Subject: Automatic wire cutting and stripping machine for the workbench

Hello,

We supply small wiring shops that still cut and strip hook-up wire by hand. We want to offer them a benchtop machine that draws wire from a reel, cuts it to length and strips both ends. We expect to sell 500 a year.

The wire is stranded copper, 0.2 to 4 mm², with PVC or PTFE insulation and an outside diameter of 1 to 5 mm. Pieces start at 50 mm long, with 3 to 10 mm stripped at each end. At 100 mm we need 2,500 pieces an hour, each within 1 mm of its length. Reeled wire has a curl, and the pieces must come out straight.

The machine runs one eight-hour shift a day, indoors, among dust and clippings. The benches have 220 V, 50 Hz sockets and loose leads with IEC C13 plugs. There is no compressed air. It must stand in a space 800 mm wide, 500 mm deep and 350 mm high, with everything that sticks out. Two people carry it, so 40 kg is the limit.

Operators change wire several times a day. They should set the machine by hand, without tools, and be able to return to a setting they have noted. Worn cutting edges must be replaceable at the bench with ordinary keys, without setting up the rest again.

One key on the panel must stop feeding and cutting. Live parts, belts and gears must stay behind covers that need a key or a tool, and opening the electrics must switch them off.

The works cost should stay under 1,500 euros. How you make it and where you buy is up to you.

Regards

## Design

## What one piece of wire demands

2,500 pieces an hour leaves 1.44 s for each. The blades close three times per piece: to score the front end, to cut through and to score the tail. That is 7,500 strokes an hour, or 60,000 a shift, so the cutter's running faces must be hard and oiled.

Shearing 4 mm² of copper at about 200 N/mm² takes 800 N, and the insulation adds to that. I aim for 1,200 N at working speed.

After the cut, the piece and the supply wire move separately. This calls for a driven roller pair on each side of the blades. The outlet nip stands 31 mm from the shear plane. A 50 mm piece backed up 10 mm for its tail strip still reaches 9 mm past the nip.

## Main choices

| Question | Chosen | Rejected, and why |
|---|---|---|
| Closing the blades | Two opposed slides on eccentrics | One moving blade: the fixed V must stand 3.5 mm off the axis to pass 5 mm wire, so each score bends the wire sideways. Air cylinder: no air supply. |
| Room for the tail | The guide tube swings up | Fixed tube: its tip is 8.5 mm from the shear plane, and a 10 mm tail hits it. A second cutter doubles the dearest module. |
| Driving the upper roller | Gears, with an idler on the arm's pivot | Direct mesh: the rollers part by 4.8 mm for 5 mm wire, but module 1 teeth engage over only 2 mm. |
| Mechanism plate | Aluminium, 12 mm | Steel: 400 × 197 × 12 mm adds 4.9 kg and uses up the mass allowance. |
| Motors | Steppers, open loop | Servos with encoders cost more, and the lengths don't need them. |

## Feeding without slip or crushing

The rollers are 35 mm in diameter and knurled. A 25:16 belt reduction gives 110 mm × 16/25 ÷ 200 = 0.35 mm per full step, which the drivers divide further. At 700 mm/s each feed drive has 1.48 N m, or 85 N at the rim.

The upper roller hangs on a bell crank. Three controls act on it:

- A screw with a thumbwheel sets the gap from 0.2 to 5.8 mm, at about 0.8 mm a turn when nearly closed. The wheel's rim is divided into tenths of a turn.
- A knob with 12 numbered clicks stretches the spring. With the rollers closed the nip force is (10 N + 1.5 N/mm × 9 to 19 mm) × 70/32, or 51 to 84 N.
- A wing knob lifts the roller to a 7 mm gap for threading and rests past dead centre.

## Two blades that meet on the wire's axis

An 86 mm stepper drives the cutter shaft through a 48:20 belt. It gives 10.2 N m at 1,000°/s. The eccentrics have a throw of 4 mm, so the worst point, with the crank level, gives 10.2 / (2 × 0.004) = 1,275 N on each blade. The blades' forces oppose each other and close inside the cutter.

Each slide moves 7 mm. The V roots start 6 mm from the axis and finish 2 mm past each other. A stall at 14.3 N m just as the roots meet loads each slide with 2,630 N.

If homing fails, the slides part 0.5 mm further and stop on each other. A stall there puts 14.3 / (2 × 0.00224) = 3,190 N on each slide, the most that the forks must bear. The blades take no load then.

Both blades are the same carbide piece. Their heels bear on the ends of ground beds, so a new blade returns to its place. All four blade screws face the inlet, where a key reaches them with the rollers and guides fitted.

## Clearing the way for the tail

A 24 V solenoid swings the guide tube by 14°. The tip rises 17 mm, which puts its underside about 13 mm above the wire line. A thumb screw keeps the tube's holder on the swing shaft, and a flat on the shaft sets its angle. A frame on the upper slide lifts the wire off the lower edge as the blades open.

## Taking the curl out

Two banks of seven grooved rollers stand at 90° to each other on one 15 mm square bar. Thumbscrews close them; the tenths of a turn on their knobs are read in line with the middle roller's screw. The bar makes the machine 689 mm wide, which the bench allows.

## Pieces and processes at 500 a year

Sheet parts are laser-cut, because this volume would not repay press tools or a moulded housing.

| Pieces | Material | Process and what it asks |
|---|---|---|
| Case shell and sides | DC01, 2 mm | Laser, bend, weld, powder; one thickness and bend radius |
| Base plate | S235, 4 mm | Laser, tapped, powder |
| Mechanism plate | 6061-T6 | Milled; all seats bored from the back in one set-up |
| Motor plate | S235, 10 mm | Laser blank, seats milled, zinc |
| Arms, control blocks | 6061-T6 | Milled; one pattern serves both sides |
| Feed rollers | C45 | Turned, knurled, tread induction-hardened |
| Feed gears | 42CrMo4 | Hobbed, nitrided |
| Slides | 31CrMoV9 | Milled, nitrided, ground; run-outs for the wheel |
| Eccentric shaft | 16MnCr5 | Turned, case-hardened, ground |
| Blades | Tungsten carbide | Pressed, sintered, ground; the slots come from the die |
| Straightener bar | C45 | Sawn from drawn bar, drilled, chromed |

Motors, drivers, two power supplies, belts, pulleys, bearings, needle cages, solenoid, fan, display, switches, hinges and fasteners are bought.

## Putting it together

1. Press bushes, stop pins and pilot ring into the mechanism plate. Add the tube's swing shaft, the controls, lower shafts and arms.
2. Fit the pillars, the motor plate, then the motors with their belts.
3. Build the cutter on the bench and fix it with two screws. Guides, rollers and blades follow.
4. Slide the mechanism into the case on its runners and screw it to the front.
5. Fit the panel and the straightener.

For service the mechanism slides 50 mm forward to its stops. Belts come off through the rear cover.

## Check against the brief

- **Wire of 1 to 5 mm:** met at 5 mm. The narrowest bore is 6.1 mm and the lifted rollers open to 7 mm. Thin wire is to be tested, as it lies loose in the 6.2 mm guide tube.
- **Cutting 4 mm²:** 1,275 N against about 800 N for the copper; to be tested with insulation.
- **50 mm pieces:** met with strips of up to 8 mm at each end, which leave the nip 3 mm of insulation; missed at 10 mm, where the nip stands on the front end's bare core as the tail is scored. The outlet nip must move in to 50 − 10 − 10 − 3 = 27 mm from the shear plane. There a 35 mm upper roller would break through the cutter block into the slides' way, so the outlet needs smaller rollers and gears; room for their bearings has to be worked out.
- **2,500 an hour:** to be tested. Blade strokes take 0.58 s, feeding 100 mm takes 0.14 s and the tube 0.1 s. That leaves about 0.6 s for short moves and acceleration.
- **Length within 1 mm:** to be tested. A full step is 0.35 mm; slip is the unknown, above all against the drag of reel and straightener.
- **Strip 3 to 10 mm:** missed at the tail above 8 mm, where the slug can lodge in the centring frame. The frame needs a shape, to be found by test, that drops a 10 mm slug and still lifts the wire. The front end is to be tested, and both ends in PVC and in PTFE.
- **Straight pieces:** to be tested.
- **One shift a day:** to be tested. The cutter needs oil every 8 running hours, and the tube holder's thumb screw must stay tight.
- **Dust and clippings:** not shown. Air can come in unfiltered through the base's slots, 25 mm above the bench, and through the rear cover's slots at the radiator. The mechanism plate is open around the upper shafts and gap wheels. Filters for both sets of slots and shields behind the plate have to be worked out, then tried with the fan running.
- **Space:** met as drawn, at 689 × 400 × 308 mm with the front thumbscrew fully out, against 800 × 500 × 350 mm. The guard and the mains lead's plug must fit into what is left.
- **Mass:** met as drawn, at about 35 kg against 40 kg. The parts still to be added share the other 5 kg.
- **Supply:** met; 220 V through a C14 inlet, no air.
- **Setting by hand:** met. Gap, pressure, straightener and guide tube need no tools. Without marks a noted setting couldn't be read back, so the pressure knobs have numbered clicks, and the gap wheels and thumbscrews have divided rims, with whole turns counted from their stops. A narrower guide tube for thin wire, not in the model yet, is to come with the machine in a holder of its own; the test with thin wire settles its bore. The holders come off forwards by hand, as the inlet rollers block a tube's way out sideways.
- **Blade change:** met; four screws and no resetting.
- **Stop key:** to be tested. It drops the motor supply's relay and disables drivers and solenoid.
- **Covers:** met for belts, gears and live parts, which all need a key or a tool to reach.
- **Switching off when opened:** missed in part. Opening the rear cover cuts the mains beyond its interlock, but the screwed control panel has no such switch. It needs a two-pole one, wired between the cover's and the mains rocker, which sits on the panel. A place for it and a way for its leads, clear of the mechanism, have to be worked out.
- **Cost:** not costed. Bought parts, material and works time have to be added up against the 1,500 euros before release. Open-loop steppers, laser-cut sheet, shared patterns and bought units serve it.

Two weak spots can't stay. The feed rollers and blade mouth are unguarded, and the stop key is not an emergency stop. A hinged guard with an interlock switch and a latching emergency-stop button must be added, each opening the motor supply's relay directly and disabling drivers and solenoid. How the guard clears the straightener and lets the pieces out, and how both contacts join the stop circuit, has to be worked out. The model below still lacks the nearer outlet nip, the frame's new shape, the narrower guide tube with its holder, the panel's switch, the air filters and shields, the guard and the emergency-stop button, and all of them must be in it before release.

I accept the others. Cutter block, box and slides are ground as a set, so they are replaced as one. The mechanism takes two people to lift out.

design.py (build123d, millimetres) builds the pieces and their assembly, and ends with product, the parts list, where each made piece names the folder of its shop programs. Its other words: bodies: what moves as one, the first standing still; joins: how the copies of a body hold; joints: a tree, each at 0 in the pose drawn; stops: copies that meet at the end of a range; loops: pins that close a linkage; couples: gears, screws, belts and cables; followers: pushed along until they touch; springs: their two ends; order: each copy with the way it comes from, and how far; show: about six seconds of the product at work; yearly: how many are made in a year; spec: the ratings, loads, sizes and flows of such a product; drives: what moves each axis; tools: tool points with their payload; harnesses: wires and cables with their ends, holds and runs, cut to length. Part 1 of 7:

FILE: design.py
"""Benchtop automatic wire cutting and stripping machine.

x runs to the right from the middle of the case, y rearward from the face of the mechanism plate, z up from the bench.
Wire travels toward -x. Of paired pieces, copy 1 is on the inlet side (+x) and copy 2 on the outlet side.
"""

import math
from functools import cache

from build123d import *


SIDES = (1, -1)  # inlet, outlet
WIRE_Y, WIRE_Z = -35, 113  # the wire's line

# ---- Case
CASE_W = 418
CASE_FRONT, CASE_BACK = 12, 306
CASE_BOTTOM, CASE_BROW, CASE_TOP = 25, 238, 308
SLOPE = 24
SHEET, BEND_R = 2, 3
RIDGE_Y = CASE_FRONT + (CASE_TOP - CASE_BROW) / math.tan(math.radians(SLOPE))
MOUTH_W, MOUTH_Z = 380, (51, 218.5)  # opening behind the mechanism plate
MOUTH_NOTCH = (58, 6)  # the solenoid passes here
RUNNER, RUNNER_PLAY = (39.5, 88, 20), 0.2  # wide, long and deep: the mechanism slides in and out on two of these
RUNNER_STOP, RUNNER_STOP_X, DRAW_OUT = (16, 20), 188, 50  # the motor plate meets these while the mechanism's weight is still over the runners
TRAY_W, TRAY_D, TRAY_Y, TRAY_LAP = 364, 54, 257, 10
BASE_T = 4
BASE_W, BASE_D = CASE_W - 2 * SHEET - 1, CASE_BACK - CASE_FRONT - 2 * SHEET - 1
MID_Y, FLOOR_Z = (CASE_FRONT + CASE_BACK) / 2, CASE_BOTTOM + BASE_T
RAIL, RAIL_L, RAIL_HOLES = 12, 260, (-95, 0, 95)
RAIL_X = CASE_W / 2 - SHEET - RAIL / 2
FEET = [(s * 184, y) for s in SIDES for y in (-123, 123)]  # from the middle of the base
FOOT_D, FOOT_TOE, FOOT_SEAT = 38, 32, 7
HANDLE_Z, HANDLE_PITCH, HANDLE_W, HANDLE_RISE = 201, 210, 24, 9

# ---- Control panel: x as in the machine, y up the slope from the panel's middle
PANEL_W, PANEL_H, PANEL_UP, PANEL_GAP = 368, 106, 86, 1.5
PANEL_SCREWS = [(x, y) for y in (-48.5, 48.5) for x in (-174, 0, 174)]
LEDGE_T, LEDGE_LAP, LEDGE_OPEN = 3, 12, (356, 86)
FILM_T, FILM_LAP = 0.3, 1  # it laps the display's bezel
DISPLAY_AT, DISPLAY_BEZEL, DISPLAY_VIEW = (-100, 3.5), (114, 61), (104, 39)
DISPLAY_BOARD = (132, 68)
DISPLAY_HOLES = [(x, y) for x in (-62, 62) for y in (-29, 29)]
KEY, WIDE_KEY, KEY_R, LAMP_D, KEY_TRAVEL = (13, 10), (17, 11), 1.4, 3.4, 0.25
EMBOSS_H, EMBOSS_DRAFT = 0.5, 45  # the film's pillows over keys and lamps
KEYS = [(x, y) for y in (29, 12.5, -4) for x in (-12, 8, 28, 48, 70.5, 90.5, 110.5)]
WIDE_KEYS = [(-11.5 + 40.5 * k, -25) for k in range(4)]
ALL_KEYS, STOP_KEY = KEYS + WIDE_KEYS, WIDE_KEYS[2]
SCANNED_KEYS = [k for k in ALL_KEYS if k != STOP_KEY]
LAMPS = [(x, -16) for x, _ in WIDE_KEYS]
ROCKER_TABS, ROCKER_POLES, ROCKER_DEPTH = (10, 0), 11, 26  # in and out
ROCKER_AT, ROCKER_RIM, ROCKER_CUT, ROCKER_PIVOT, ROCKER_TILT = (156, 22), (31, 25), (28.7, 22), 1.1, 8
PANEL_POST, PCB_T, BOARD_HOLE = 10, 1.6, 3.2
SWITCH_H = PANEL_POST + EMBOSS_H  # each switch's button reaches its pillow
KEY_BOARD, KEY_BOARD_AT = (152, 82), (49, 0)
KEY_BOARD_HOLES = [(x, y) for x in (-71, -31, 31, 71) for y in (-37, 37)]
RULER_L, RULER_W, RULER_T, RULER_UP, RULER_SCALE = 412, 11, 0.8, 9, 400
RULER_TICKS = [6, *[2.5] * 4, 4, *[2.5] * 4]  # their lengths through one centimetre

# ---- Rear cover and electrics: on the cover y runs up from the hinge line, on the base from its middle
COVER_W, COVER_H, COVER_GAP, HINGE_Z = 370, 200, 1, 85
HINGE_X, HINGE_PITCH, HINGE_LEAF, HINGE_BARREL = 130, 30, 6, 13
HINGE_HOLES = [s * HINGE_X + k * HINGE_PITCH / 2 for s in SIDES for k in SIDES]
LOCK_AT, COVER_STOP = (0, 172), (60, 20, 13.5)
PULL_AT, PULL, PULL_TAP = (-50, LOCK_AT[1]), (20, 18), 7.5  # ball knob DIN 319 C20
DOOR_X, DOOR_Z, DOOR_GAP, DOOR_BRACKET = 168, 240, 8, (18, 48, 24)  # the cover's interlock switch; its bracket's overhang, height and foot
DOOR_CUT, DOOR_BODY, DOOR_DEPTH, DOOR_TABS, DOOR_POLES, DOOR_PLUNGER, DOOR_TRAVEL = (22, 30), 24, 33, (8, -8), 11, 8, 6
RADIATOR_AT, RADIATOR_W, RADIATOR_L, RADIATOR_H = (45, 91), 200, 126, 28
RADIATOR_BASE, RADIATOR_WALL, RADIATOR_TAP, FIN_T, FIN_PITCH, FINS = 6, 9, 11, 2, 10, 18
RADIATOR_SIDE = (RADIATOR_W - RADIATOR_WALL) / 2
RADIATOR_HOLES = [(s * RADIATOR_SIDE, y) for s in SIDES for y in (-45, 45)]
DRIVER, DRIVER_X, DRIVER_PITCH, DRIVER_FOOT = (34, 118, 75.5), (-70, 0, 70), 112, 4
DRIVER_BODY = (102, 65.5)  # without feet and sockets
DRIVER_SOCKETS = {"supply": (-40, 5.08, 2), "motor": (-21, 5.08, 4), "signal": (26, 3.81, 6)}  # place, pitch and pins
RADIATOR_CLIPS = [(x, -54) for x in (-RADIATOR_SIDE, 40, RADIATOR_SIDE)]  # M4: signals, 48 V, motors
DRIVER_HOLES = [(x, s * DRIVER_PITCH / 2) for x in DRIVER_X for s in SIDES]
FAN_AT, FAN, FAN_T, FAN_FLANGE, FAN_BORE, FAN_HUB = (-125, 91), 80, 25, 4, 76.4, 35
FAN_HOLES = [(x, y) for x in (-35.75, 35.75) for y in (-35.75, 35.75)]
INLET_X, INLET_Z, INLET_CUT, INLET_DEPTH = 175, 55, (27.5, 32), 32  # IEC 60320 C14
INLET_PINS = {"L": (-7, 3), "N": (7, 3), "PE": (0, 7)}
MOTOR_SUPPLY, MOTOR_SUPPLY_AT = (215, 115, 30), (-68, 84)
MOTOR_SUPPLY_HOLES = [(x, y) for x in (-75, 75) for y in (-25, 25)]
LOGIC_SUPPLY, LOGIC_SUPPLY_AT = (99, 82, 30), (-30, -18)
LOGIC_SUPPLY_HOLES = [(x, y) for x in (-37, 37) for y in (-31, 31)]
TERMINAL_PITCH, TERMINAL_H, TERMINAL_W, BARRIER, TERMINAL_COVER = 9.5, 17, 15, (1.5, 25), (1.2, 7)  # the cover's wall and lip
RELAY_AT, RELAY, RELAY_FLANGE, RELAY_PITCH = (170, 160), (50, 34.5, 26.5), (68.5, 16, 2), 60  # y and z on the right side panel
RELAY_TABS, RELAY_POLES, RELAY_H = {"out": -19, "in": -3, "coil": 20}, 16, 36
RELAY_HOLES = [(x, 0) for x in (-RELAY_PITCH / 2, RELAY_PITCH / 2)]
MAIN_BOARD, MAIN_BOARD_AT, MAIN_POST = (120, 90), (105, 168), 10  # behind the motor plate
MAIN_BOARD_HOLES = [(x, y) for x in (-55, -15, 55) for y in (-40, 40)]
RIBBON_X, DISPLAY_HEADER, HEADER_H = 95, 54, 9
LCD_BUS = [*(f"DB{k}" for k in range(8)), "CS1", "LCD_RST", "CS2", "CS3"]
DISPLAY_PINS = ["GND", "+5V", "CONTRAST", "RS", "RW", "E", *LCD_BUS, "VEE", "BACKLIGHT"]
PANEL_PINS = ["GND", "+5V", "LAMP4", "STOP", "LAMP3", "LAMP2", "LAMP1", *(f"COL{k}" for k in range(7, 0, -1)), *LCD_BUS, "RS", "RW", "E", *(f"ROW{k}" for k in range(1, 5)), "GND"]
AXES, SIGNALS = ("OUTLET", "CUTTER", "INLET"), ("STEP", "DIR", "ENA")  # the drivers, from -x on, and the inputs of each
BASE_CLIPS = [(90, 46), (152, 41)]  # M4: 48 V, motors
CLIP_W, CLIP_T, CLIP_LEG, TIE_MOUNT, TIE_BRIDGE = 10, 1.2, 8, 19, 4.5
STUD_FLANGE, STUD_L, TAG_T, EARTH_WASHER = 1, 12, 1, (4.3, 8, 0.5)  # earth studs, ring tags and the earth screw's serrated washer

# ---- Mechanism plate and motor plate: places are (x, z)
PLATE_W, PLATE_Z, PLATE_T = 400, (36, 233), 12
PLATE_SCREWS = [(x, z) for z in (43, 226) for x in (-162, 0, 162)]
PILLARS = [(171.5, 79.5), (-171.5, 79.5), (0, 102.5), (178, 174), (-178, 174)]  # the upper two
PILLAR_D, PILLAR_L, PILLAR_TAPS = 14, 80, (14, 24)  # front and rear
RUNNER_Z = PILLARS[0][1] - PILLAR_D / 2 - RUNNER_PLAY
SPARE_HOLES = [(-106, 67.5, 6), (8, 49, 5), (58, 49, 5), (104, 45, 5), (144, 45, 5), (163, 124, 4)]  # tapped, for accessories
SOLENOID_SCREWS = [(-6.5, 78), (-6.5, 60.5)]
MOTOR_PLATE_W, MOTOR_PLATE_Z, MOTOR_PLATE_T = 376, (66, 215), 10
MOTOR_PLATE_Y = PLATE_T + PILLAR_L
MOTOR_Y = MOTOR_PLATE_Y + MOTOR_PLATE_T
CLIP_POSTS, CLIP_POST_L = [(-35, 72), (30, 72), (10, 114), (42, 114)], 35  # they hold motors' leads, twice, signals and 24 V behind the belts
MOTOR_PLATE_EARTH = (175, 142)
LEAD_HOLE, LEAD_HOLES = 12, [(-20, 76), (176, 200)]  # for the solenoid's and the sensor's plugs
PINION_HOLE = 44  # clears the cutter motor's shaft and pulley
PRELOAD_H, PRELOAD_T, PRELOAD_WASHERS = 1.2, 0.3, {608: (17.8, 21.6), 6902: (23.8, 27.6)}  # wave springs behind the rear bearings, as fitted
LABEL_T = 0.5
DIAL_TICK_X, DIAL_TICK_L, DIAL_TICKS = 13.5, 4, range(-20, 21, 10)
DIAL_RIVET, RIVET, RIVET_HEAD = (115, 187.5), (2, 4), (3.5, 1.2)  # ISO 8746
DIAL_HOLE, DIAL_HOLE_D, DIAL_HOLE_DEPTH = (-133.5, 210.5), 5, 3  # on the outlet side only
RATING_AT, RATING, RATING_HOLES = (-139.5, 121.5), (89, 53), (83, 47)
BADGE_AT, BADGE_D = (34, 196), 35
WARNING = (28, 55)

# ---- Feed units, on the inlet side
ROLLER_X, ROLLER_D, ROLLER_GAP = 72, 35, 0.2
ROLLER_FRONT, ROLLER_W, ROLLER_L, ROLLER_HUB, ROLLER_SINK = -48, 22, 45, 16, (10, 7)
ROLLER_WASHER = (5.4, 9, 1.8)  # wedge-locking pair, DIN 25201-4 M5
ROLLER_SCREW_Y = ROLLER_FRONT + ROLLER_SINK[1] - ROLLER_WASHER[2]
LOWER_Z, UPPER_Z = WIRE_Z - (ROLLER_D + ROLLER_GAP) / 2, WIRE_Z + (ROLLER_D + ROLLER_GAP) / 2
SHAFT_D, SHAFT_FLAT, SHAFT_NOSE, SHOULDER_D, DRIVE_PIN_Y = 10, 4.5, -38, 13.5, -6
NOSE_TAP, STUD_TAP, DRIVE_PIN, DRIVE_SLOT, GEAR_KEY = 12, 14, (3, 14), (3.1, 5, 1), (3, 1.8, 10)
HUB_SEAT = SHAFT_D - 0.01  # g6, under keyed gears
TAIL_D, TAIL_FLAT = 8, 3.5  # the lower shaft in its rear bearing and pulley
MODULE, TEETH, BACKLASH, GEAR_Y, GEAR_W, GEAR_BOSS = 1, 32, 0.08, 53, 10, 7
GEAR_CENTRES = MODULE * TEETH
PIVOT_Z, IDLER_Z = WIRE_Z + GEAR_CENTRES / 2, WIRE_Z - GEAR_CENTRES / 2
ARM_REST = math.degrees(math.asin((UPPER_Z - PIVOT_Z) / GEAR_CENTRES))
PIVOT_X = ROLLER_X - GEAR_CENTRES * math.cos(math.radians(ARM_REST))
ARM_Y, ARM_T, LEVER_T, LEVER_W, LEVER_X, LEVER_Z = 30, 32, 20, 14, 98, (163, 206)
ARM_FLANGE, WEAR_T, WEAR_Z = (25, 1.5), 1, (165, 197)  # the flange of a bearing F6900; the lever's wear strip
ARM_POST, ARM_LIFT = (91, 199), 13
ARM_SHIM, ARM_FLOAT, FLANGE_PLAY = (10, 16, 1), 0.4, 0.1  # DIN 988; the arm's end float on its pin; the play under each bearing's flange
CIRCLIP_T, CIRCLIP_GROOVE = 1, (9.6, 1.1)  # DIN 471, 10
IDLER_LIP, IDLER_RELIEF, PIN_SEAT, STUD_SEAT = 2, 22.4, 8, 5
GEAR_KEY_Y, IDLER_Y, ARM_BACK = GEAR_Y + 1.5, GEAR_Y + IDLER_LIP, ARM_Y + ARM_T / 2
ARM_CLIP_Y = ARM_BACK + ARM_FLOAT + ARM_SHIM[2]
COLLAR_Y = (ROLLER_FRONT + ROLLER_L + 1, ARM_Y - ARM_T / 2)  # on the upper shaft
KNOB_Z, KNOB_D, KNOB_WASHER = 198, 30, 1.6
KNOB_Y = -LABEL_T - KNOB_WASHER
KNOB_STEM, KNOB_BORE, KNOB_GRUB, KNOB_FLAT = 8, 8.6, 4.5, 3.6  # stem, bore and set screw, from the knob's back
LIFT_X, WING_ANGLE, WING_L, WING_W, LIFT_BASE_H, WING_H, LIFT_TURN = 98, 27, 32, 8, 10, 10, 126
CRANK_D, CRANK_T, CRANK_Y, LIFT_THROW, LIFT_STOP_R = 32, 6, 12.6, 9.5, 11.5
LIFT_ROLLER, LIFT_ROLLER_PLAY, LIFT_PIN_HEAD = (5, 9, 8), 0.4, (7.5, 1.5)  # a sintered bush, ISO 2795
LIFT_REST = LIFT_TURN - 180  # the crank pin ends level, past its dead centre
PRESSURE_X, PRESSURE_KNOB_H, INLAY_D = 162, 16, 24
PRESSURE_THROW, CLICKS, CLICK_R, CLICK_D, INDEX_GAP = 5, 12, 12.5, 3.6, 0.3
PLUNGER_L, PLUNGER_BALL, PLUNGER_STROKE, PLUNGER_BORE, PLUNGER_SPRING = 18, 4.5, 1.5, 11, (4.4, 0.6)
WHEEL_X, WHEEL_Y, WHEEL_Z, WHEEL_D, WHEEL_W, WHEEL_TRAVEL = 126.5, 23, 179, 64, 8, 8
GAP_THREAD_L, GAP_NUT_L, GAP_PITCH, GAP_COLLAR, WHEEL_ROOM = 28, 20, 1.25, 4, 8  # M8
GAP_BALL, GAP_SOCKET = 4, (3.97, 2.8)
BLOCK_X, BLOCK_Z, BLOCK_T = (WHEEL_X + WHEEL_W, 170), (170, 217), 2 * (WHEEL_Y - PLATE_T)
BLOCK_SCREWS = [(144, 191), (144, 208)]
DRAG_X, DRAG_L = BLOCK_X[0] + GAP_NUT_L / 2, 5  # a nylon-tipped screw brakes the gap screw
POST_Y, DISC_Y, SPRING_Y, INDEX_TAP = ARM_Y + LEVER_T / 2, 45, 59, 9  # the spring's posts stand on the arm and on the index shaft's disc
POST_BODY, POST_FLATS, POST_NECK, POST_GROOVE = 8, (7, 5), 5, (3, 2)  # across and long
POST_NECK_Y, ARM_THREAD, DISC_THREAD = (52, 63), 9, 6.2
ARM_SPRING, ARM_SPRING_FREE = (11, 1.4), 52  # outside and wire; lengths count between the posts, and are 8 more inside the hooks

# ---- Motors and belts
FEED_MOTOR = dict(side=56.4, length=76, pitch=47.14, hole=5.1, flange=5, pilot=38.1, pilot_h=1.6, shaft=8, shaft_l=21)  # NEMA 23
CUTTER_MOTOR = dict(side=86, length=118, pitch=69.6, hole=6.5, flange=9, pilot=73, pilot_h=2, shaft=14, shaft_l=37)  # NEMA 34
BELT_PITCH, PULLEY_FLANGE = 5, 1.5
T5 = dict(width=10, back=0.5, land=0.42, tooth=[(0.89, 1.2), (1.32, 0)], groove=(3.4, 1.8, 1.95, 0.4), hub_l=6)
HTD = dict(width=15, back=1.17, land=0.57, tooth=[(0.58, 1.94), (1.07, 1.6), (1.4, 0.97), (1.6, 0)], groove=(3.3, 3.05, 2.16, 1.48), hub_l=8)
BELT_Y = MOTOR_Y + 11.5  # the pulleys overhang the motor plate, so that the belts come off rearward
FEED_TEETH = (25, 16, 46)  # driven pulley, motor pulley, belt
CUTTER_TEETH, CUTTER_BELT_ANGLE = (48, 20, 75), 183.5
FEED_MOUNT = dict(thick=5, screw=5, post_l=25, posts=[(-37, 0), (37, 0), (37, 21)])  # the posts from the motor's axis, x away from the driven pulley
CUTTER_MOUNT = dict(thick=6, screw=6, post_l=30, posts=[(-52, 0), (52, -34), (52, 34)])
TAKE_UP, MOUNT_RIM = 4, 1  # the mounts' slots, and their edge beyond the motor
FEED_MOTOR_Y, CUTTER_MOTOR_Y = (MOTOR_Y + mount["post_l"] + mount["thick"] for mount in (FEED_MOUNT, CUTTER_MOUNT))

# ---- Cutter: from the eccentric shaft's axis on the plate's face, x to the right, y up, z toward the viewer
CUTTER_X, CUTTER_Z = -18, 177
CUTTER_WIRE = WIRE_Z - CUTTER_Z
BLOCK_LEFT, WAY_LEFT, SHEAR, WAY_RIGHT, BOX_LEFT, BOX_RIGHT = -40, -30, -23, -17, -13, 23
BLOCK_BOTTOM, BLOCK_TOP, CAP_T, BOX_H = -49, 42, 3, 67
CUTTER_BASE_T, CUTTER_FRONT, BOX_FRONT = 10, 52, 51
BOX_ROOM, BOX_ROOM_FRONT, BOX_WALL, BOX_MOUTH = 58, 41, 2.5, 2
WAY_W, WAY_PLAY, WAY_RELIEF = 24, 0.04, (3, 0.6)
CUTTER_SCREWS = [(-7, 40), (-40.5, -70)]
BLOCK_FIXINGS, BLOCK_DOWELS, BOX_FIXINGS = [(-29, 28), (-29, -28)], [(-29, 17), (-29, -17)], [(18.5, 29), (18.5, -29)]
BLOCK_TAP, EAR_TAP, CAP_TAP, BOX_TAP, DOWEL_SEAT = 9, 9, 7.5, 10, 7.5
EAR_SCREWS, EAR_SCREW_Z = (38.7, -41), 16.5
CAP_SCREWS, CAP_SCREW_X = (17, 45), -35
THROW, ECCENTRIC_D, ECCENTRIC_W, CRANK_OPEN, CRANK_SWING = 4, 20, 8, 50, 130
FRONT_ROLLER, REAR_ROLLER = 32.5, 23.4  # the eccentrics begin here
CAGE_D, CAGE_PLAY, FORK_ROLLER_D, FORK_ROLLER_W = 24, 0.01, 32, 7.6  # thick rings that run on needle cages K 20 x 24 x 8
THRUST_D, THRUST_T, SLEEVE_D, NECK_D, NECK_Z = 23, 1, 18, 11.8, 14.5  # collars guide cages and rollers; the rear pair is threaded on over the neck
BOX_BEARING_Z, END_FLOAT, THRUST_ROOM = FRONT_ROLLER + ECCENTRIC_W + 2 * THRUST_T, 0.3, 26
PILOT_D, PILOT_BORE, PILOT_ENDS = 24, 20, (-4.5, 2.7)  # centres the cutter on the drive shaft
FORK_GAP, JAW_T, JAW_SPLIT = FORK_ROLLER_D + WAY_PLAY, 8, 31.8
FORK_R, FORK_WEB = 14, 1  # the inside of a fork is a U, which bears the drive's stall
FORK_OPEN = THROW * math.sin(math.radians(CRANK_OPEN))
STROKE = FORK_OPEN + THROW * math.sin(math.radians(CRANK_SWING - CRANK_OPEN))
BLADE_W, BLADE_T, BLADE_L, BLADE_VEE, BLADE_BEVEL, BLADE_OPEN = 16, 2, 28, 7, 30, 6
BLADE_HOLES, BLADE_PITCH, BLADE_SUNK = {1: 20, -1: 23}, 8, 0.01  # the upper and the lower blade's screws from its V; each blade lies a little under its slide's face
BED_DEPTH, BED_TOE, BED_RUN_OUT = BLADE_T + BLADE_SUNK, 5, (3, 0.3)  # the grinding wheel runs out at both ends of a bed
CLAMP, CLAMP_TAIL, CLAMP_PLAY = (13.5, 10, 5), 5, 0.5  # the upper blade's clamp, in the lower slide's window
CLAMP_PIN, CLAMP_PIN_Y, CLAMP_PIN_SEAT, CLAMP_EYE = (2, 12), 47, 6, 2.2  # it hangs on this pin while its screws are out
LOWER_SLIDE, UPPER_SLIDE = (-41, 96), (13, 105)  # their ends, from the wire
SLIDE_W, LOWER_T, UPPER_T, HEEL = WAY_W - WAY_PLAY, SHEAR - WAY_LEFT - WAY_PLAY / 2, WAY_RIGHT - SHEAR - WAY_PLAY / 2, BLADE_OPEN + BLADE_L
LOWER_FORK = ((-WIRE_Y - JAW_SPLIT, SLIDE_W / 2), -CUTTER_WIRE - FORK_OPEN, (0, 4 - SHEAR), 1)  # on the slide: x, the middle's y, z, and the radius at its feet
UPPER_FORK = ((-WIRE_Y - BOX_ROOM_FRONT + 0.5, -WIRE_Y - JAW_SPLIT - 0.3), -CUTTER_WIRE + FORK_OPEN, (UPPER_T, 9 - SHEAR), 3)
OVERRUN, CLAMP_ROOM = 0.5, 1  # the slides open this much further before they stop on each other, and the clamp's tail then still has this room
STOP_LEDGE = LOWER_FORK[1] - FORK_GAP / 2 - JAW_T - OVERRUN
LEDGE_RELIEF, LEDGE_RELIEF_AT = (3, 1.2), (UPPER_FORK[0][1] + 1, HEEL + 2.7)  # wide and deep: it clears the corner and the foot of the lower slide's fork
FRAME_W, FRAME_T, FRAME_ENDS, FRAME_HOLE = 18, 1.5, (-20, 22), 18
BOX_NOTCHES = [(FRAME_ENDS[1] + 2, FRAME_W + 2), (30, 15.5)]  # their tops, from the wire, and widths
TANG_W, TANG_Y, DRIVE_COLLAR = 6, (1, 8), (21, 8)
TANG_PLAY, TANG_OFFSET = 0.06, 0.5  # off the axis, the tang enters one way round only
FLAG_Y, FLAG_R, FLAG_T, FLAG_HUB, FLAG_HUB_L, FLAG_SCREW_R = 36, 27, 1, 32, 10, 12.25
FLAG_HUB_TURN = -45  # a key reaches the hub's set screw past the sensor
SENSOR_Z, SENSOR_BLOCK, SENSOR_BOARD = 209.5, (34, 12, 12), (34, 36)
SENSOR_BLOCK_PITCH, SENSOR_BOARD_PITCH, SENSOR_BOARD_Y = 12, 24, 31
SENSOR_BOARD_HOLES = [(s * SENSOR_BOARD_PITCH / 2, SENSOR_BOARD_Y - PLATE_T - SENSOR_BLOCK[1] / 2) for s in SIDES]

# ---- Guides
ROCK_X, ROCK_Z, SWING = 40, LOWER_Z, 14
TUBE_TIP, TUBE_NECK, TUBE_SHOULDER, TUBE_END, TUBE_D, TUBE_SEAT, TUBE_BORE, TUBE_FLARE = -32.5, 19, 27.5, 52.5, 8, 13, 6.2, 2
TUBE_SOCKET, TUBE_THROAT = (8.1, 20), 6.1  # in the head; the wire steps down from the throat into the tube
HOLDER_W, HOLDER_Y, HOLDER_ENDS = 15, (-46, -27), 8.5
HOLDER_GRUB = 3.5  # from the holder's back
HOLDER_SCREW_L, HOLDER_SCREW_NECK, HOLDER_SCREW_HEAD = 10, (10, 7.5), (20, 11.5)  # DIN 464 M5: diameters, and heights from the seat
HOUSING, HOUSING_PITCH = (30, 16, 21), 21
SWING_LEVER, SWING_LEVER_W, SWING_LEVER_Y, STOP_R, STOP_PAD = 22, 10, (12.3, 38.8), 19, (3.5, 7.5, 12)
LEVER_HANG = 180 - SWING / 2
LEVER_GRUB_Y, LEVER_GRUB_TURN, LEVER_FLAT_L = 31, -45, 12  # a key reaches the lever's set screw beside the inlet arm
LINK_L, LINK_W, LINK_T, LINK_FORK, LINK_PIN, LINK_HOLE = 36, 8.5, 2.5, (3, 6), (4, 12), 4.2
SOLENOID, SOLENOID_AXIS, SOLENOID_EYE, SOLENOID_CLIP, SOLENOID_PITCH = (50, 36, 31), 16.8, 38.8, 33, 28
SOLENOID_WALL, SOLENOID_CORE, SOLENOID_POLE, SOLENOID_COIL, SOLENOID_PIN = 2, 12, 15, 27.6, (4, 28)
SOLENOID_LEADS, SOLENOID_STUB = (20.5, 38, 29), 27.2  # where the leads' stubs end, and their length
SOLENOID_PLATE_T, SOLENOID_PLATE_R, SOLENOID_FOOT, SOLENOID_LEG, SOLENOID_LEG_TOP = 3, 2, (66, 24), (-11.5, 6), 84
RETURN_SPRING, RETURN_SPRING_FREE = (14.2, 0.8), 24
SOLENOID_STROKE = 2 * SWING_LEVER * math.sin(math.radians(SWING / 2))
LINK_X, LINK_Y, LINK_Z = ROCK_X + SOLENOID_STROKE / 2, SWING_LEVER_Y[1] - LINK_PIN[1] / 2, ROCK_Z - SWING_LEVER * math.cos(math.radians(SWING / 2))
SOLENOID_X = LINK_X - LINK_L - SOLENOID_EYE - SOLENOID_STROKE
RETURN_SPRING_L = SOLENOID_CLIP + SOLENOID_STROKE - SOLENOID[0] / 2
BRACKET_X, BRACKET_T, BRACKET_H, BRACKET_FOOT = 92, 6, 21, 4
GUIDE_SEAT, GUIDE_HEAD = 9, (11, 9, 1.2)  # the inlet guide's head: across, long, flare
BRACKET_SCREWS = [(102.5, 122), (102.5, 113)]

# ---- Straightener: in each bank x runs along the wire, y toward the slide, z along the rollers' axes
BAR, BAR_X, BAR_Y, BAR_Z = 15, (155, 461), -29, 109  # the bar's front top edge
BAR_SCREWS, BAR_SPACER_L, BAR_SINK = (162.5, 188), 44, 7
BANK_X, BANK_PITCH = (258.5, 391), 35.5
BAR_AXLE, SLIDE_GAP, SLIDE_L = -3.5, 6, 93
AXLE_TAP, ENTRY_TAP = 9, 11
FIXED_AXLES = [((k - 1.5) * BANK_PITCH, BAR_AXLE) for k in range(4)]
SLIDE_AXLES = [((k - 1) * BANK_PITCH, SLIDE_GAP + BAR / 2) for k in range(3)]
GUIDE_X, GUIDE_Z, GUIDE_D, GUIDE_L = 41, -BAR / 2, 5, 40
SLIDE_SPRING, SLIDE_SPRING_FREE, SPRING_POCKET = (7, 0.6), 24, 6
GUIDE_HOLES = (5.1, 5.4)  # one locates the slide, the other takes up the error in the pins' pitch
SLIDE_TRAVEL = (-4, 6)  # from where the rollers' rims meet to the thumbscrew's collar
SHEAVE_D, SHEAVE_W, SHEAVE_ROOT, SHEAVE_RIM, SHEAVE_LIFT = 22, 11, 15, 1.2, 0.5
SHEAVE_SPACER, SHEAVE_CAP, AXLE_BORE = 3.5, (12.4, 6.5), 4.1
THUMB_D, THUMB_H, THUMB_NECK, THUMB_PIN, THUMB_PIN_Z = 20, 10, 10.5, (1.5, 8), 6
THUMB_STEM, THUMB_BORE, THUMB_PLAIN, THUMB_COLLAR, THUMB_SINK = 4, 12, 17, (8, 3), (8.5, 9)
THUMB_SHANK = 2 * BAR + SLIDE_GAP - THUMB_SINK[1] + SLIDE_TRAVEL[1]  # from the knob to the collar that ends the slide's travel
ENTRY_T, ENTRY_W, ENTRY_H = 8, 30, 28
ENTRY_SCREW = (BAR_Y + BAR / 2 - WIRE_Y, BAR_Z - BAR / 2 - WIRE_Z)

# ---- Standard parts
PITCH = {3: 0.5, 4: 0.7, 5: 0.8, 6: 1, 8: 1.25}
CLEAR = {3: 3.4, 4: 4.5, 5: 5.5, 6: 6.6}
HEAD = {3: 5.5, 4: 7, 5: 8.5, 6: 10}  # ISO 4762
SUNK = {3: 6, 5: 5.2, 6: 6.2}  # counterbores in the mechanism plate
SOCKET = {3: 2.5, 4: 3, 5: 4, 6: 5}
NUT = {4: (7, 3.2), 6: (10, 5.2)}  # ISO 4032
HEXAGON_POST = {3: (5.5, 6, 6), 4: (7, 8, 10), 5: (8, 8, 10), 6: (10, 10, 12)}  # across flats, stud, tapped depth
LOCK_NUT = {4: 5, 6: 7}  # height over the nylon insert, ISO 10511 and ISO 7040
WASHER = {5: (5.3, 10, 1), 6: (6.4, 12, 1.6)}  # ISO 7089
LOCK_WASHER = {5: (5.3, 10, 0.6), 6: (6.4, 11, 0.7)}  # DIN 6798 A
CLINCH_HOLE, STANDOFF_HOLE = 6.4, 4.2  # M5 nut, M3 standoff
BEARING = {608: (8, 22, 7), 624: (4, 13, 5), 6900: (10, 22, 6), 6902: (15, 28, 7), 6903: (17, 30, 7)}  # ISO 15
RING_PRESS, RING_SLIP, JOURNAL, PIN_PRESS = 0.012, 0.01, 0.005, 0.02  # M7 and H7 seats of outer rings, k5 seats of turning inner rings, holes of m6 dowels
RELIEF, LEAD_IN, EDGE = (1.1, 0.2), 0.4, 0.5  # grooves at shoulders, chamfers at seats and on outer edges
ROOT_R = 0.5  # inside corners of pieces that are hardened
LOW = (Align.CENTER, Align.CENTER, Align.MIN)


# ======================================================================================== Places and features
def polar(r, angle, about=(0, 0)):
    return about[0] + r * math.cos(math.radians(angle)), about[1] + r * math.sin(math.radians(angle))


def shifted(points, by):
    return [(x + by[0], y + by[1]) for x, y in points]


def paired(*points):
    return [(s * x, y) for s in SIDES for x, y in points]


def square(pitch, about=(0, 0)):
    return shifted([(a * pitch / 2, b * pitch / 2) for a in SIDES for b in SIDES], about)


def handed(side, angle):
    """An angle of the inlet side, as it stands on either side."""
    return angle if side > 0 else 180 - angle


def front(x, y, z, turn=0):
    """The piece's z points at the viewer; turn is the angle of its x, seen from the front."""
    return Location((x, y, z), (90, 0, 0)) * Rot(0, 0, turn)


def back(x, y, z, turn=0):
    """The piece's z points to the rear; turn is the angle of its x, seen from the front."""
    return front(x, y, z, turn) * Rot(180, 0, 0)


def sided(side, x, y, z):
    """A piece that serves both sides: upright on the inlet side, turned round on the outlet side."""
    return Location((side * x, y, z), (0, 0, handed(side, 0))) * Rot(90, 0, 0)


def on_wall(side, y, z):
    """Inside a side panel: the piece's z points inward and its y up."""
    return Location(Plane((side * (CASE_W / 2 - SHEET), y, z), (0, -side, 0), (-side, 0, 0)))


def aimed(at, way):
    return Location(Plane(origin=at, z_dir=way))


def lathe(*points):
    """Half a section, as (radius, z), to revolve about z."""
    with BuildSketch(Plane.XZ) as half:
        Polygon(*points, align=None)
    return half.sketch


def stepped(start, *steps, edge=EDGE, relieved=()):
    """Half the section of a shaft that begins at start; each step is (diameter, z of its end). Ends and shoulders are chamfered; those at the levels in relieved have a groove."""
    points = [(0, start), (steps[0][0] / 2 - edge, start), (steps[0][0] / 2, start + edge)]
    for (d, z), (next_d, _) in zip(steps, steps[1:]):
        small, large, way = min(d, next_d) / 2, max(d, next_d) / 2, 1 if next_d > d else -1
        foot = [(small, z - way * RELIEF[0]), (small - RELIEF[1], z - way * RELIEF[0]), (small - RELIEF[1], z)] if z in relieved else [(small, z)]
        rim = [(large - 0.3, z), (large, z + way * 0.3)] if large - small > 0.9 else [(large, z)]
        points += (foot + rim)[::way]
    d, end = steps[-1]
    return lathe(*points, (d / 2, end - edge), (d / 2 - edge, end), (0, end))


def block(x, y, z, mode=Mode.ADD):
    """A box between pairs of coordinates."""
    with Locations((min(x), min(y), min(z))):
        Box(*(abs(b - a) for a, b in (x, y, z)), align=Align.MIN, mode=mode)


def span(size, middle=0):
    return middle - size / 2, middle + size / 2


def circles(part, z):
    """The round edges at a level, from the smallest on."""
    return part.edges().filter_by(GeomType.CIRCLE).filter_by_position(Axis.Z, *span(0.01, z)).sort_by(SortBy.RADIUS)


def bore(points, d, z0, z1):
    """Holes along z between two levels."""
    with Locations(*[(x, y, min(z0, z1)) for x, y in points]):
        Cylinder(d / 2, abs(z1 - z0), align=LOW, mode=Mode.SUBTRACT)


def drill(points, way, d, depth):
    """Holes that enter at points and run along way."""
    with Locations(*[aimed(p, way) for p in points]):
        Cylinder(d / 2, depth, align=LOW, mode=Mode.SUBTRACT)


def pointed(points, way, d, depth):
    """Blind holes that end in the point of a 140 degree drill; depth counts to the middle of the point."""
    point_l = d / 2 * math.tan(math.radians(20))
    drill(points, way, d, depth - point_l / 2)
    with Locations(*[aimed(p, way) * Pos(0, 0, depth) for p in points]):
        Cone(d / 2, 0, point_l, mode=Mode.SUBTRACT)


def lead_in(points, d, z, way):
    """Chamfers the mouths, at level z, of bores that run up (way 1) or down."""
    with Locations(*[aimed((x, y, z), (0, 0, way)) for x, y in points]):
        Cone(d / 2 + LEAD_IN, d / 2 - LEAD_IN, 2 * LEAD_IN, align=LOW, mode=Mode.SUBTRACT)


def fitted(points, d, mouth, end):
    """Seats along z, with a lead-in at the mouth."""
    bore(points, d, mouth, end)
    lead_in(points, d, mouth, 1 if end > mouth else -1)


def housing(number, slip=False):
    """Bore and depth of a bearing's seat: M7, or H7 in a piece that is drawn off by hand."""
    return BEARING[number][1] + (RING_SLIP if slip else -RING_PRESS), BEARING[number][2]


def countersink(points, way, d, depth):
    """Clearance holes for ISO 10642 screws of size d."""
    drill(points, way, CLEAR[d], depth)
    with Locations(*[aimed(p, way) for p in points]):
        Cone(1.12 * d, d / 2, 0.62 * d, align=LOW, mode=Mode.SUBTRACT)


def keyseat(shaft_d, width, depth, length, z):
    """A DIN 6885 seat on the +x side of a shaft along z."""
    with BuildSketch(Plane.YZ.offset(shaft_d / 2 - depth)) as seat:
        with Locations((0, z)):
            SlotOverall(length, width, rotation=90)
    extrude(seat.sketch, amount=depth, mode=Mode.SUBTRACT)


def tenths(r, z, start=0):
    """Ten lines engraved round a rim, between two levels; the numbers 0 to 9 stand beside them."""
    with Locations(*[Rot(0, 0, start + 36 * k) for k in range(10)]):
        block((r - 0.3, r + 1), span(0.3), z, Mode.SUBTRACT)


def hex_socket(across, top, depth):
    with BuildSketch(Plane.XY.offset(top)) as socket:
        RegularPolygon(across / 2, 6, major_radius=False)
    extrude(socket.sketch, amount=-depth, mode=Mode.SUBTRACT)


def pitch_radius(teeth):
    return teeth * BELT_PITCH / (2 * math.pi)


def belt_layout(teeth):
    """Centre distance, slant of the runs in radians, and the angle of a groove on the driven and on the motor pulley."""
    r1, r2, centres = pitch_radius(teeth[0]), pitch_radius(teeth[1]), 100
    for _ in range(20):
        slant = math.asin((r1 - r2) / centres)
        centres = (teeth[2] * BELT_PITCH - r1 * (math.pi + 2 * slant) - r2 * (math.pi - 2 * slant)) / (2 * math.cos(slant))
    beyond = (BELT_PITCH / 2 - centres * math.cos(slant)) % BELT_PITCH
    return centres, slant, 90 - math.degrees(slant - BELT_PITCH / 2 / r1), 90 - math.degrees(slant + beyond / r2)


def pulley_middle(form):
    """From a pulley's hub face to the middle of its belt."""
    return form["hub_l"] + PULLEY_FLANGE + form["width"] / 2 + 1


def gear_turns(side):
    """The angles at which the lower gear, the fixed idler, the pivot idler and the upper gear stand in mesh."""
    turns = [FEED_GROOVE + handed(side, 0)]
    for toward in (180 - ARM_REST, 90, ARM_REST):
        turns.append(2 * handed(side, toward) + 180 - turns[-1] + 180 / TEETH)
    return turns


FEED_CENTRES, _, FEED_GROOVE, FEED_MOTOR_GROOVE = belt_layout(FEED_TEETH)
CUTTER_CENTRES, _, CUTTER_GROOVE, CUTTER_MOTOR_GROOVE = belt_layout(CUTTER_TEETH)
FEED_MOTOR_X = ROLLER_X + FEED_CENTRES
CUTTER_AT = (CUTTER_X, CUTTER_Z)
CUTTER_MOTOR_X, CUTTER_MOTOR_Z = polar(CUTTER_CENTRES, CUTTER_BELT_ANGLE, CUTTER_AT)
DRIVE_TURN, CUTTER_MOTOR_TURN = CUTTER_BELT_ANGLE + CUTTER_GROOVE - 180, CUTTER_BELT_ANGLE + CUTTER_MOTOR_GROOVE - 180
FEED_PULLEY_Y, CUTTER_PULLEY_Y = BELT_Y + pulley_middle(T5), BELT_Y + pulley_middle(HTD)  # the hubs' faces, flush with the shafts' ends
DRIVE_KEY_Y, MOTOR_KEY_Z, KEY_L = CUTTER_PULLEY_Y - 14, 24, 20
LIFT_STOP = polar(LIFT_STOP_R, LIFT_TURN / 2, (LIFT_X, KNOB_Z))
STOP_OFFSET = (SWING_LEVER_W + STOP_PAD[1]) / 2
SWING_STOPS = [polar(STOP_OFFSET, s * (SWING / 2 + 90) - 90, polar(STOP_R, s * SWING / 2 - 90, (ROCK_X, ROCK_Z))) for s in SIDES]
HOUSING_SCREWS = [(ROCK_X + s * HOUSING_PITCH / 2, ROCK_Z) for s in SIDES]
SENSOR_BLOCK_SCREWS = [(CUTTER_X + s * SENSOR_BLOCK_PITCH / 2, SENSOR_Z - SENSOR_BLOCK[2] / 2) for s in SIDES]
WHEEL_WINDOWS = paired((WHEEL_X + 1, WHEEL_Z))
PLATE_SUNK = {3: SOLENOID_SCREWS, 5: PLATE_SCREWS + paired(*BLOCK_SCREWS), 6: PILLARS}
PLATE_TAPPED = {d: places + [(x, z) for x, z, size in SPARE_HOLES if size == d] for d, places in (
    (4, HOUSING_SCREWS + BRACKET_SCREWS + SENSOR_BLOCK_SCREWS), (5, []), (6, shifted(CUTTER_SCREWS, CUTTER_AT) + [(x, BAR_Z - BAR / 2) for x in BAR_SCREWS]))}
PLATE_BUSHES = {10: paired((LIFT_X, KNOB_Z), (PRESSURE_X, KNOB_Z)), 12: [(ROCK_X, ROCK_Z)]}
PLATE_PINS = {4 - PIN_PRESS: paired(LIFT_STOP) + SWING_STOPS, 8: paired((PIVOT_X, PIVOT_Z))}
PLATE_SEATS = [(paired((ROLLER_X, LOWER_Z)), 6900, 16), ([CUTTER_AT], 6903, PILOT_D)]  # places, bearing, bore of the shoulder
MOTOR_PLATE_SEATS = [(paired((ROLLER_X, LOWER_Z)), 608, 16), ([CUTTER_AT], 6902, 23)]
FEED_POSTS = paired(*shifted(FEED_MOUNT["posts"], (FEED_MOTOR_X, LOWER_Z)))
CUTTER_POSTS = [(CUTTER_MOTOR_X - x, CUTTER_MOTOR_Z + z) for x, z in CUTTER_MOUNT["posts"]]
MAIN_POSTS = shifted([(-x, y) for x, y in MAIN_BOARD_HOLES], MAIN_BOARD_AT)
MOTOR_PLATE_TAPPED = {3: MAIN_POSTS, 4: [*CLIP_POSTS, MOTOR_PLATE_EARTH], 5: FEED_POSTS, 6: CUTTER_POSTS}
CRANK_POST = (PRESSURE_X, KNOB_Z + PRESSURE_THROW)
ARM_SPRING_L = math.dist(ARM_POST, CRANK_POST)
INDEX_Y = PLATE_T + BLOCK_T + INDEX_GAP
BALL_Y = INDEX_Y + CLICK_D / 2 - PLUNGER_BALL / math.sqrt(2)
DETENT_FLOOR = PLATE_T + BLOCK_T - PLUNGER_BORE
DETENT_SPRING_L = BALL_Y - math.sqrt(PLUNGER_BALL**2 - (PLUNGER_SPRING[0] - 2 * PLUNGER_SPRING[1]) ** 2) / 2 - DETENT_FLOOR

ON_SLOPE = Location((0, CASE_FRONT, CASE_BROW), (SLOPE, 0, 0))
ON_PANEL = ON_SLOPE * Pos(0, PANEL_UP)
ON_COVER = front(0, CASE_BACK, HINGE_Z)
ON_BASE = Pos(0, MID_Y, CASE_BOTTOM)
ON_CUTTER = front(CUTTER_X, 0, CUTTER_Z)
ON_SHEAR = Location(Plane((CUTTER_X + SHEAR, WIRE_Y, WIRE_Z), (0, 1, 0), (1, 0, 0)))  # x rearward, y up, z toward the inlet
ON_BAR = Pos(BAR_X[0], BAR_Y, BAR_Z)
BANKS = [front(BANK_X[0], BAR_Y, BAR_Z), Location((BANK_X[1], BAR_Y, BAR_Z), (0, 0, 180))]
FLIP = Rot(180, 0, 0)


# ======================================================================================== Case
def case_profile(inset):
    """The case's side outline, drawn in by inset."""
    lean = inset * math.tan(math.radians((90 - SLOPE) / 2))
    with BuildSketch() as outline:
        Polygon((CASE_FRONT + inset, CASE_BOTTOM), (CASE_BACK - inset, CASE_BOTTOM), (CASE_BACK - inset, CASE_TOP - inset),
                (RIDGE_Y + inset * math.tan(math.radians(SLOPE / 2)), CASE_TOP - inset), (CASE_FRONT + inset, CASE_BROW - lean), align=None)
        fillet(outline.vertices().sort_by(Axis.Y)[2:], BEND_R + SHEET - inset)
    return outline.sketch


def make_shell():
    """Front, slope, top and back, bent from one sheet."""
    with BuildPart() as shell:
        with BuildSketch(Plane.YZ):
            add(case_profile(0))
            add(case_profile(SHEET), mode=Mode.SUBTRACT)
        extrude(amount=CASE_W / 2, both=True)
        with BuildSketch(Plane.XZ.offset(-CASE_FRONT)):
            with Locations((0, sum(MOUTH_Z) / 2)):
                RectangleRounded(MOUTH_W, MOUTH_Z[1] - MOUTH_Z[0], 3)
            with Locations((round(SOLENOID_X), MOUTH_Z[0])):
                RectangleRounded(MOUTH_NOTCH[0], 2 * MOUTH_NOTCH[1], 3)
            with Locations(*PLATE_SCREWS):
                Circle(CLINCH_HOLE / 2)
        extrude(amount=-SHEET, mode=Mode.SUBTRACT)
        with BuildSketch(Plane(ON_PANEL)):
            RectangleRounded(PANEL_W + 2 * PANEL_GAP, PANEL_H + 2 * PANEL_GAP, 1)
        extrude(amount=-SHEET, mode=Mode.SUBTRACT)
        with BuildSketch(Plane.XY.offset(CASE_TOP)):
            with Locations((0, TRAY_Y)):
                RectangleRounded(TRAY_W, TRAY_D, 3)
        extrude(amount=-SHEET, mode=Mode.SUBTRACT)
        with BuildSketch(Plane(ON_COVER)):  # the back's openings
            with Locations((0, COVER_H / 2)):
                RectangleRounded(COVER_W, COVER_H, 3)
            with Locations((INLET_X, INLET_Z - HINGE_Z)):
                RectangleRounded(*INLET_CUT, 1)
            with Locations(*[(x, -HINGE_PITCH / 2) for x in HINGE_HOLES]):
                Circle(CLINCH_HOLE / 2)
        extrude(amount=SHEET, mode=Mode.SUBTRACT)
    return shell.part


def make_side_panel():
    with BuildPart() as side:
        extrude(case_profile(SHEET), amount=SHEET / 2, both=True)
        bore([(y, HANDLE_Z) for y in span(HANDLE_PITCH, MID_Y)], CLINCH_HOLE, -SHEET, SHEET)
    return side.part


def make_base_rail():
    with BuildPart() as rail:
        Box(RAIL, RAIL_L, RAIL, align=LOW)
        bore([(0, y) for y in RAIL_HOLES], 5, 0, RAIL)
    return rail.part


def make_runner():
    """Its leg lies on z = 0 and is welded to a side panel; the motor plate and the lower pillars slide on its top."""
    width, length, leg = RUNNER
    with BuildPart() as runner:
        with BuildSketch(Plane.YZ) as section:
            Polygon((0, 0), (0, width), (-SHEET, width), (-SHEET, SHEET), (-leg, SHEET), (-leg, 0), align=None)
            for inset in (0, SHEET):
                fillet(section.vertices().sort_by_distance((-inset, inset, 0))[0], BEND_R + SHEET - inset)
        extrude(amount=length / 2, both=True)
        fillet(runner.edges().filter_by(Axis.Y).group_by(Axis.Z)[-1], 2)
    return runner.part


def make_runner_stop():
    """The mechanism is drawn out as far as this, then taken by its upper pillars and lifted over it."""
    with BuildPart() as stop:
        with BuildSketch():
            RectangleRounded(*RUNNER_STOP, 1)
        extrude(amount=SHEET)
    return stop.part


def make_tray_floor():
    with BuildPart() as floor:
        with BuildSketch():
            RectangleRounded(TRAY_W + 2 * TRAY_LAP, TRAY_D + 2 * TRAY_LAP, 3)
        extrude(amount=-SHEET)
    return floor.part


def make_panel_ledge():
    with BuildPart() as ledge:
        with BuildSketch():
            RectangleRounded(PANEL_W + 2 * LEDGE_LAP, PANEL_H + 2 * LEDGE_LAP, 3)
            RectangleRounded(*LEDGE_OPEN, 3, mode=Mode.SUBTRACT)
        extrude(amount=-LEDGE_T)
        bore(PANEL_SCREWS, 3, -LEDGE_T, 0)
    return ledge.part


def make_cover_stop():
    """The rear cover shuts against one face, and the lock's cam turns behind the other."""
    with BuildPart() as stop:
        Box(*COVER_STOP, align=LOW)
    return stop.part


def make_interlock_bracket():
    """The switch snaps in from +z; the foot, on +x, is welded to the side panel."""
    (overhang, height, foot), wall = DOOR_BRACKET, CASE_W / 2 - SHEET - DOOR_X
    with BuildPart() as bracket:
        with BuildSketch(Plane.XZ) as section:
            Polygon((-overhang, 0), (-overhang, -SHEET), (wall - SHEET, -SHEET), (wall - SHEET, -foot), (wall, -foot), (wall, 0), align=None)
            for inset in (0, SHEET):
                fillet(section.vertices().sort_by_distance((wall - inset, -inset, 0))[0], BEND_R + SHEET - inset)
        extrude(amount=height / 2, both=True)
        fillet(bracket.edges().filter_by(Axis.Z).group_by(Axis.X)[0], 4)
        block(span(DOOR_CUT[0]), span(DOOR_CUT[1]), (-SHEET, 0), Mode.SUBTRACT)
    return bracket.part

def make_base_plate():
    with BuildPart() as base:
        with BuildSketch():
            RectangleRounded(BASE_W, BASE_D, 3)
            with Locations((0, -95)):  # air comes in under the mechanism
                with GridLocations(16, 0, 18, 1):
                    SlotOverall(40, 5, rotation=90, mode=Mode.SUBTRACT)
        extrude(amount=BASE_T)
        bore([(s * RAIL_X, y) for s in SIDES for y in RAIL_HOLES], CLEAR[5], 0, BASE_T)
        bore(FEET, CLEAR[6], 0, BASE_T)
        bore(shifted(MOTOR_SUPPLY_HOLES, MOTOR_SUPPLY_AT), CLEAR[4], 0, BASE_T)
        bore(shifted(LOGIC_SUPPLY_HOLES, LOGIC_SUPPLY_AT), CLEAR[3], 0, BASE_T)
        bore(BASE_CLIPS, 4, 0, BASE_T)
    return base.part


def make_rear_cover():
    with BuildPart() as cover:
        with BuildSketch():
            with Locations((0, COVER_H / 2)):
                RectangleRounded(COVER_W - 2 * COVER_GAP, COVER_H - 2 * COVER_GAP, 3)
            with Locations(RADIATOR_AT):
                with GridLocations(FIN_PITCH, 60, FINS - 1, 2):
                    SlotOverall(54, 5, rotation=90, mode=Mode.SUBTRACT)
            for x in range(-32, 33, 8):  # the fan's guard
                with Locations((FAN_AT[0] + x, FAN_AT[1])):
                    SlotOverall(2 * round(math.sqrt((FAN_BORE / 2 - 1) ** 2 - x**2)), 4.5, rotation=90, mode=Mode.SUBTRACT)
        extrude(amount=SHEET)
        with BuildSketch():
            with Locations(LOCK_AT):
                Circle(8.1)
                Rectangle(13.7, 17, mode=Mode.INTERSECT)
        extrude(amount=SHEET, mode=Mode.SUBTRACT)
        bore([(x, HINGE_PITCH / 2) for x in HINGE_HOLES], CLINCH_HOLE, 0, SHEET)
        bore([*shifted(RADIATOR_HOLES, RADIATOR_AT), *shifted(FAN_HOLES, FAN_AT)], CLEAR[4], 0, SHEET)
        bore([PULL_AT], CLEAR[5], 0, SHEET)
    return cover.part


def make_radiator():
    """The fins stand behind the cover's slots; the drivers sit on the flat face."""
    with BuildPart() as radiator:
        with BuildSketch(Plane.XZ) as section:
            with Locations((0, RADIATOR_H - RADIATOR_BASE / 2)):
                Rectangle(RADIATOR_W, RADIATOR_BASE)
            with Locations((0, RADIATOR_H / 2)):
                with GridLocations(RADIATOR_W - RADIATOR_WALL, 0, 2, 1):
                    Rectangle(RADIATOR_WALL, RADIATOR_H)
                with GridLocations(FIN_PITCH, 0, FINS - 2, 1):
                    Rectangle(FIN_T, RADIATOR_H)
            fillet(section.vertices().group_by(Axis.Y)[1], 1.5)
        extrude(amount=RADIATOR_L / 2, both=True)
        bore(RADIATOR_HOLES, 4, 0, RADIATOR_TAP)
        bore(DRIVER_HOLES + RADIATOR_CLIPS, 4, RADIATOR_H - RADIATOR_TAP, RADIATOR_H)
    return radiator.part


def make_ruler():
    with BuildPart() as ruler:
        Box(RULER_L, RULER_W, RULER_T, align=LOW)
        with Locations(*[(k - RULER_SCALE / 2, RULER_TICKS[k % 10] - RULER_W, RULER_T) for k in range(RULER_SCALE + 1)]):
            Box(0.2, RULER_W, 0.6, mode=Mode.SUBTRACT)
    return ruler.part


# ======================================================================================== Control panel and boards
def panel_face():
    with BuildSketch() as face:
        RectangleRounded(PANEL_W, PANEL_H, 1)
        with Locations(*PANEL_SCREWS):
            Circle(CLEAR[3] / 2, mode=Mode.SUBTRACT)
    return face.sketch


def key_fields(margin=0):
    with BuildSketch() as fields:
        for places, (w, h) in ((KEYS, KEY), (WIDE_KEYS, WIDE_KEY)):
            with Locations(*places):
                RectangleRounded(w + 2 * margin, h + 2 * margin, KEY_R)
        with Locations(*LAMPS):
            Circle(LAMP_D / 2)
    return fields.sketch


def make_control_panel():
    with BuildPart() as panel:
        with BuildSketch():
            add(panel_face())
            add(key_fields(0.4), mode=Mode.SUBTRACT)
            with Locations(DISPLAY_AT):
                Rectangle(DISPLAY_BEZEL[0] + 0.6, DISPLAY_BEZEL[1] + 0.6, mode=Mode.SUBTRACT)
            with Locations(ROCKER_AT):
                Rectangle(*ROCKER_CUT, mode=Mode.SUBTRACT)
        extrude(amount=-SHEET)
        bore([*shifted(DISPLAY_HOLES, DISPLAY_AT), *shifted(KEY_BOARD_HOLES, KEY_BOARD_AT)], STANDOFF_HOLE, -SHEET, 0)
    return panel.part


def film_outline():
    with BuildSketch() as outline:
        add(panel_face())
        with Locations(DISPLAY_AT):
            RectangleRounded(DISPLAY_BEZEL[0] - 2 * FILM_LAP, DISPLAY_BEZEL[1] - 2 * FILM_LAP, 3, mode=Mode.SUBTRACT)
        with Locations(ROCKER_AT):
            RectangleRounded(ROCKER_RIM[0] + 0.4, ROCKER_RIM[1] + 0.4, 3, mode=Mode.SUBTRACT)
    return outline.sketch


@cache
def pillows():
    with BuildPart() as raised:
        extrude(key_fields(), amount=EMBOSS_H, taper=EMBOSS_DRAFT)
    return raised.part


def make_panel_film():
    """One unbroken overlay: the keys are pressed through its pillows, and the lamps shine through it."""
    with BuildPart() as film:
        extrude(film_outline(), amount=FILM_T)
        with Locations((0, 0, FILM_T)):
            add(pillows())
        add(pillows(), mode=Mode.SUBTRACT)
    return film.part


def bare_board(size, holes):
    with BuildPart() as board:
        with BuildSketch():
            Rectangle(*size)
        extrude(amount=PCB_T)
        bore(holes, BOARD_HOLE, 0, PCB_T)
    return board.part


def make_key_board():
    return bare_board(KEY_BOARD, KEY_BOARD_HOLES)


def make_main_board():
    return bare_board(MAIN_BOARD, MAIN_BOARD_HOLES)


def make_sensor_board():
    return bare_board(SENSOR_BOARD, SENSOR_BOARD_HOLES)
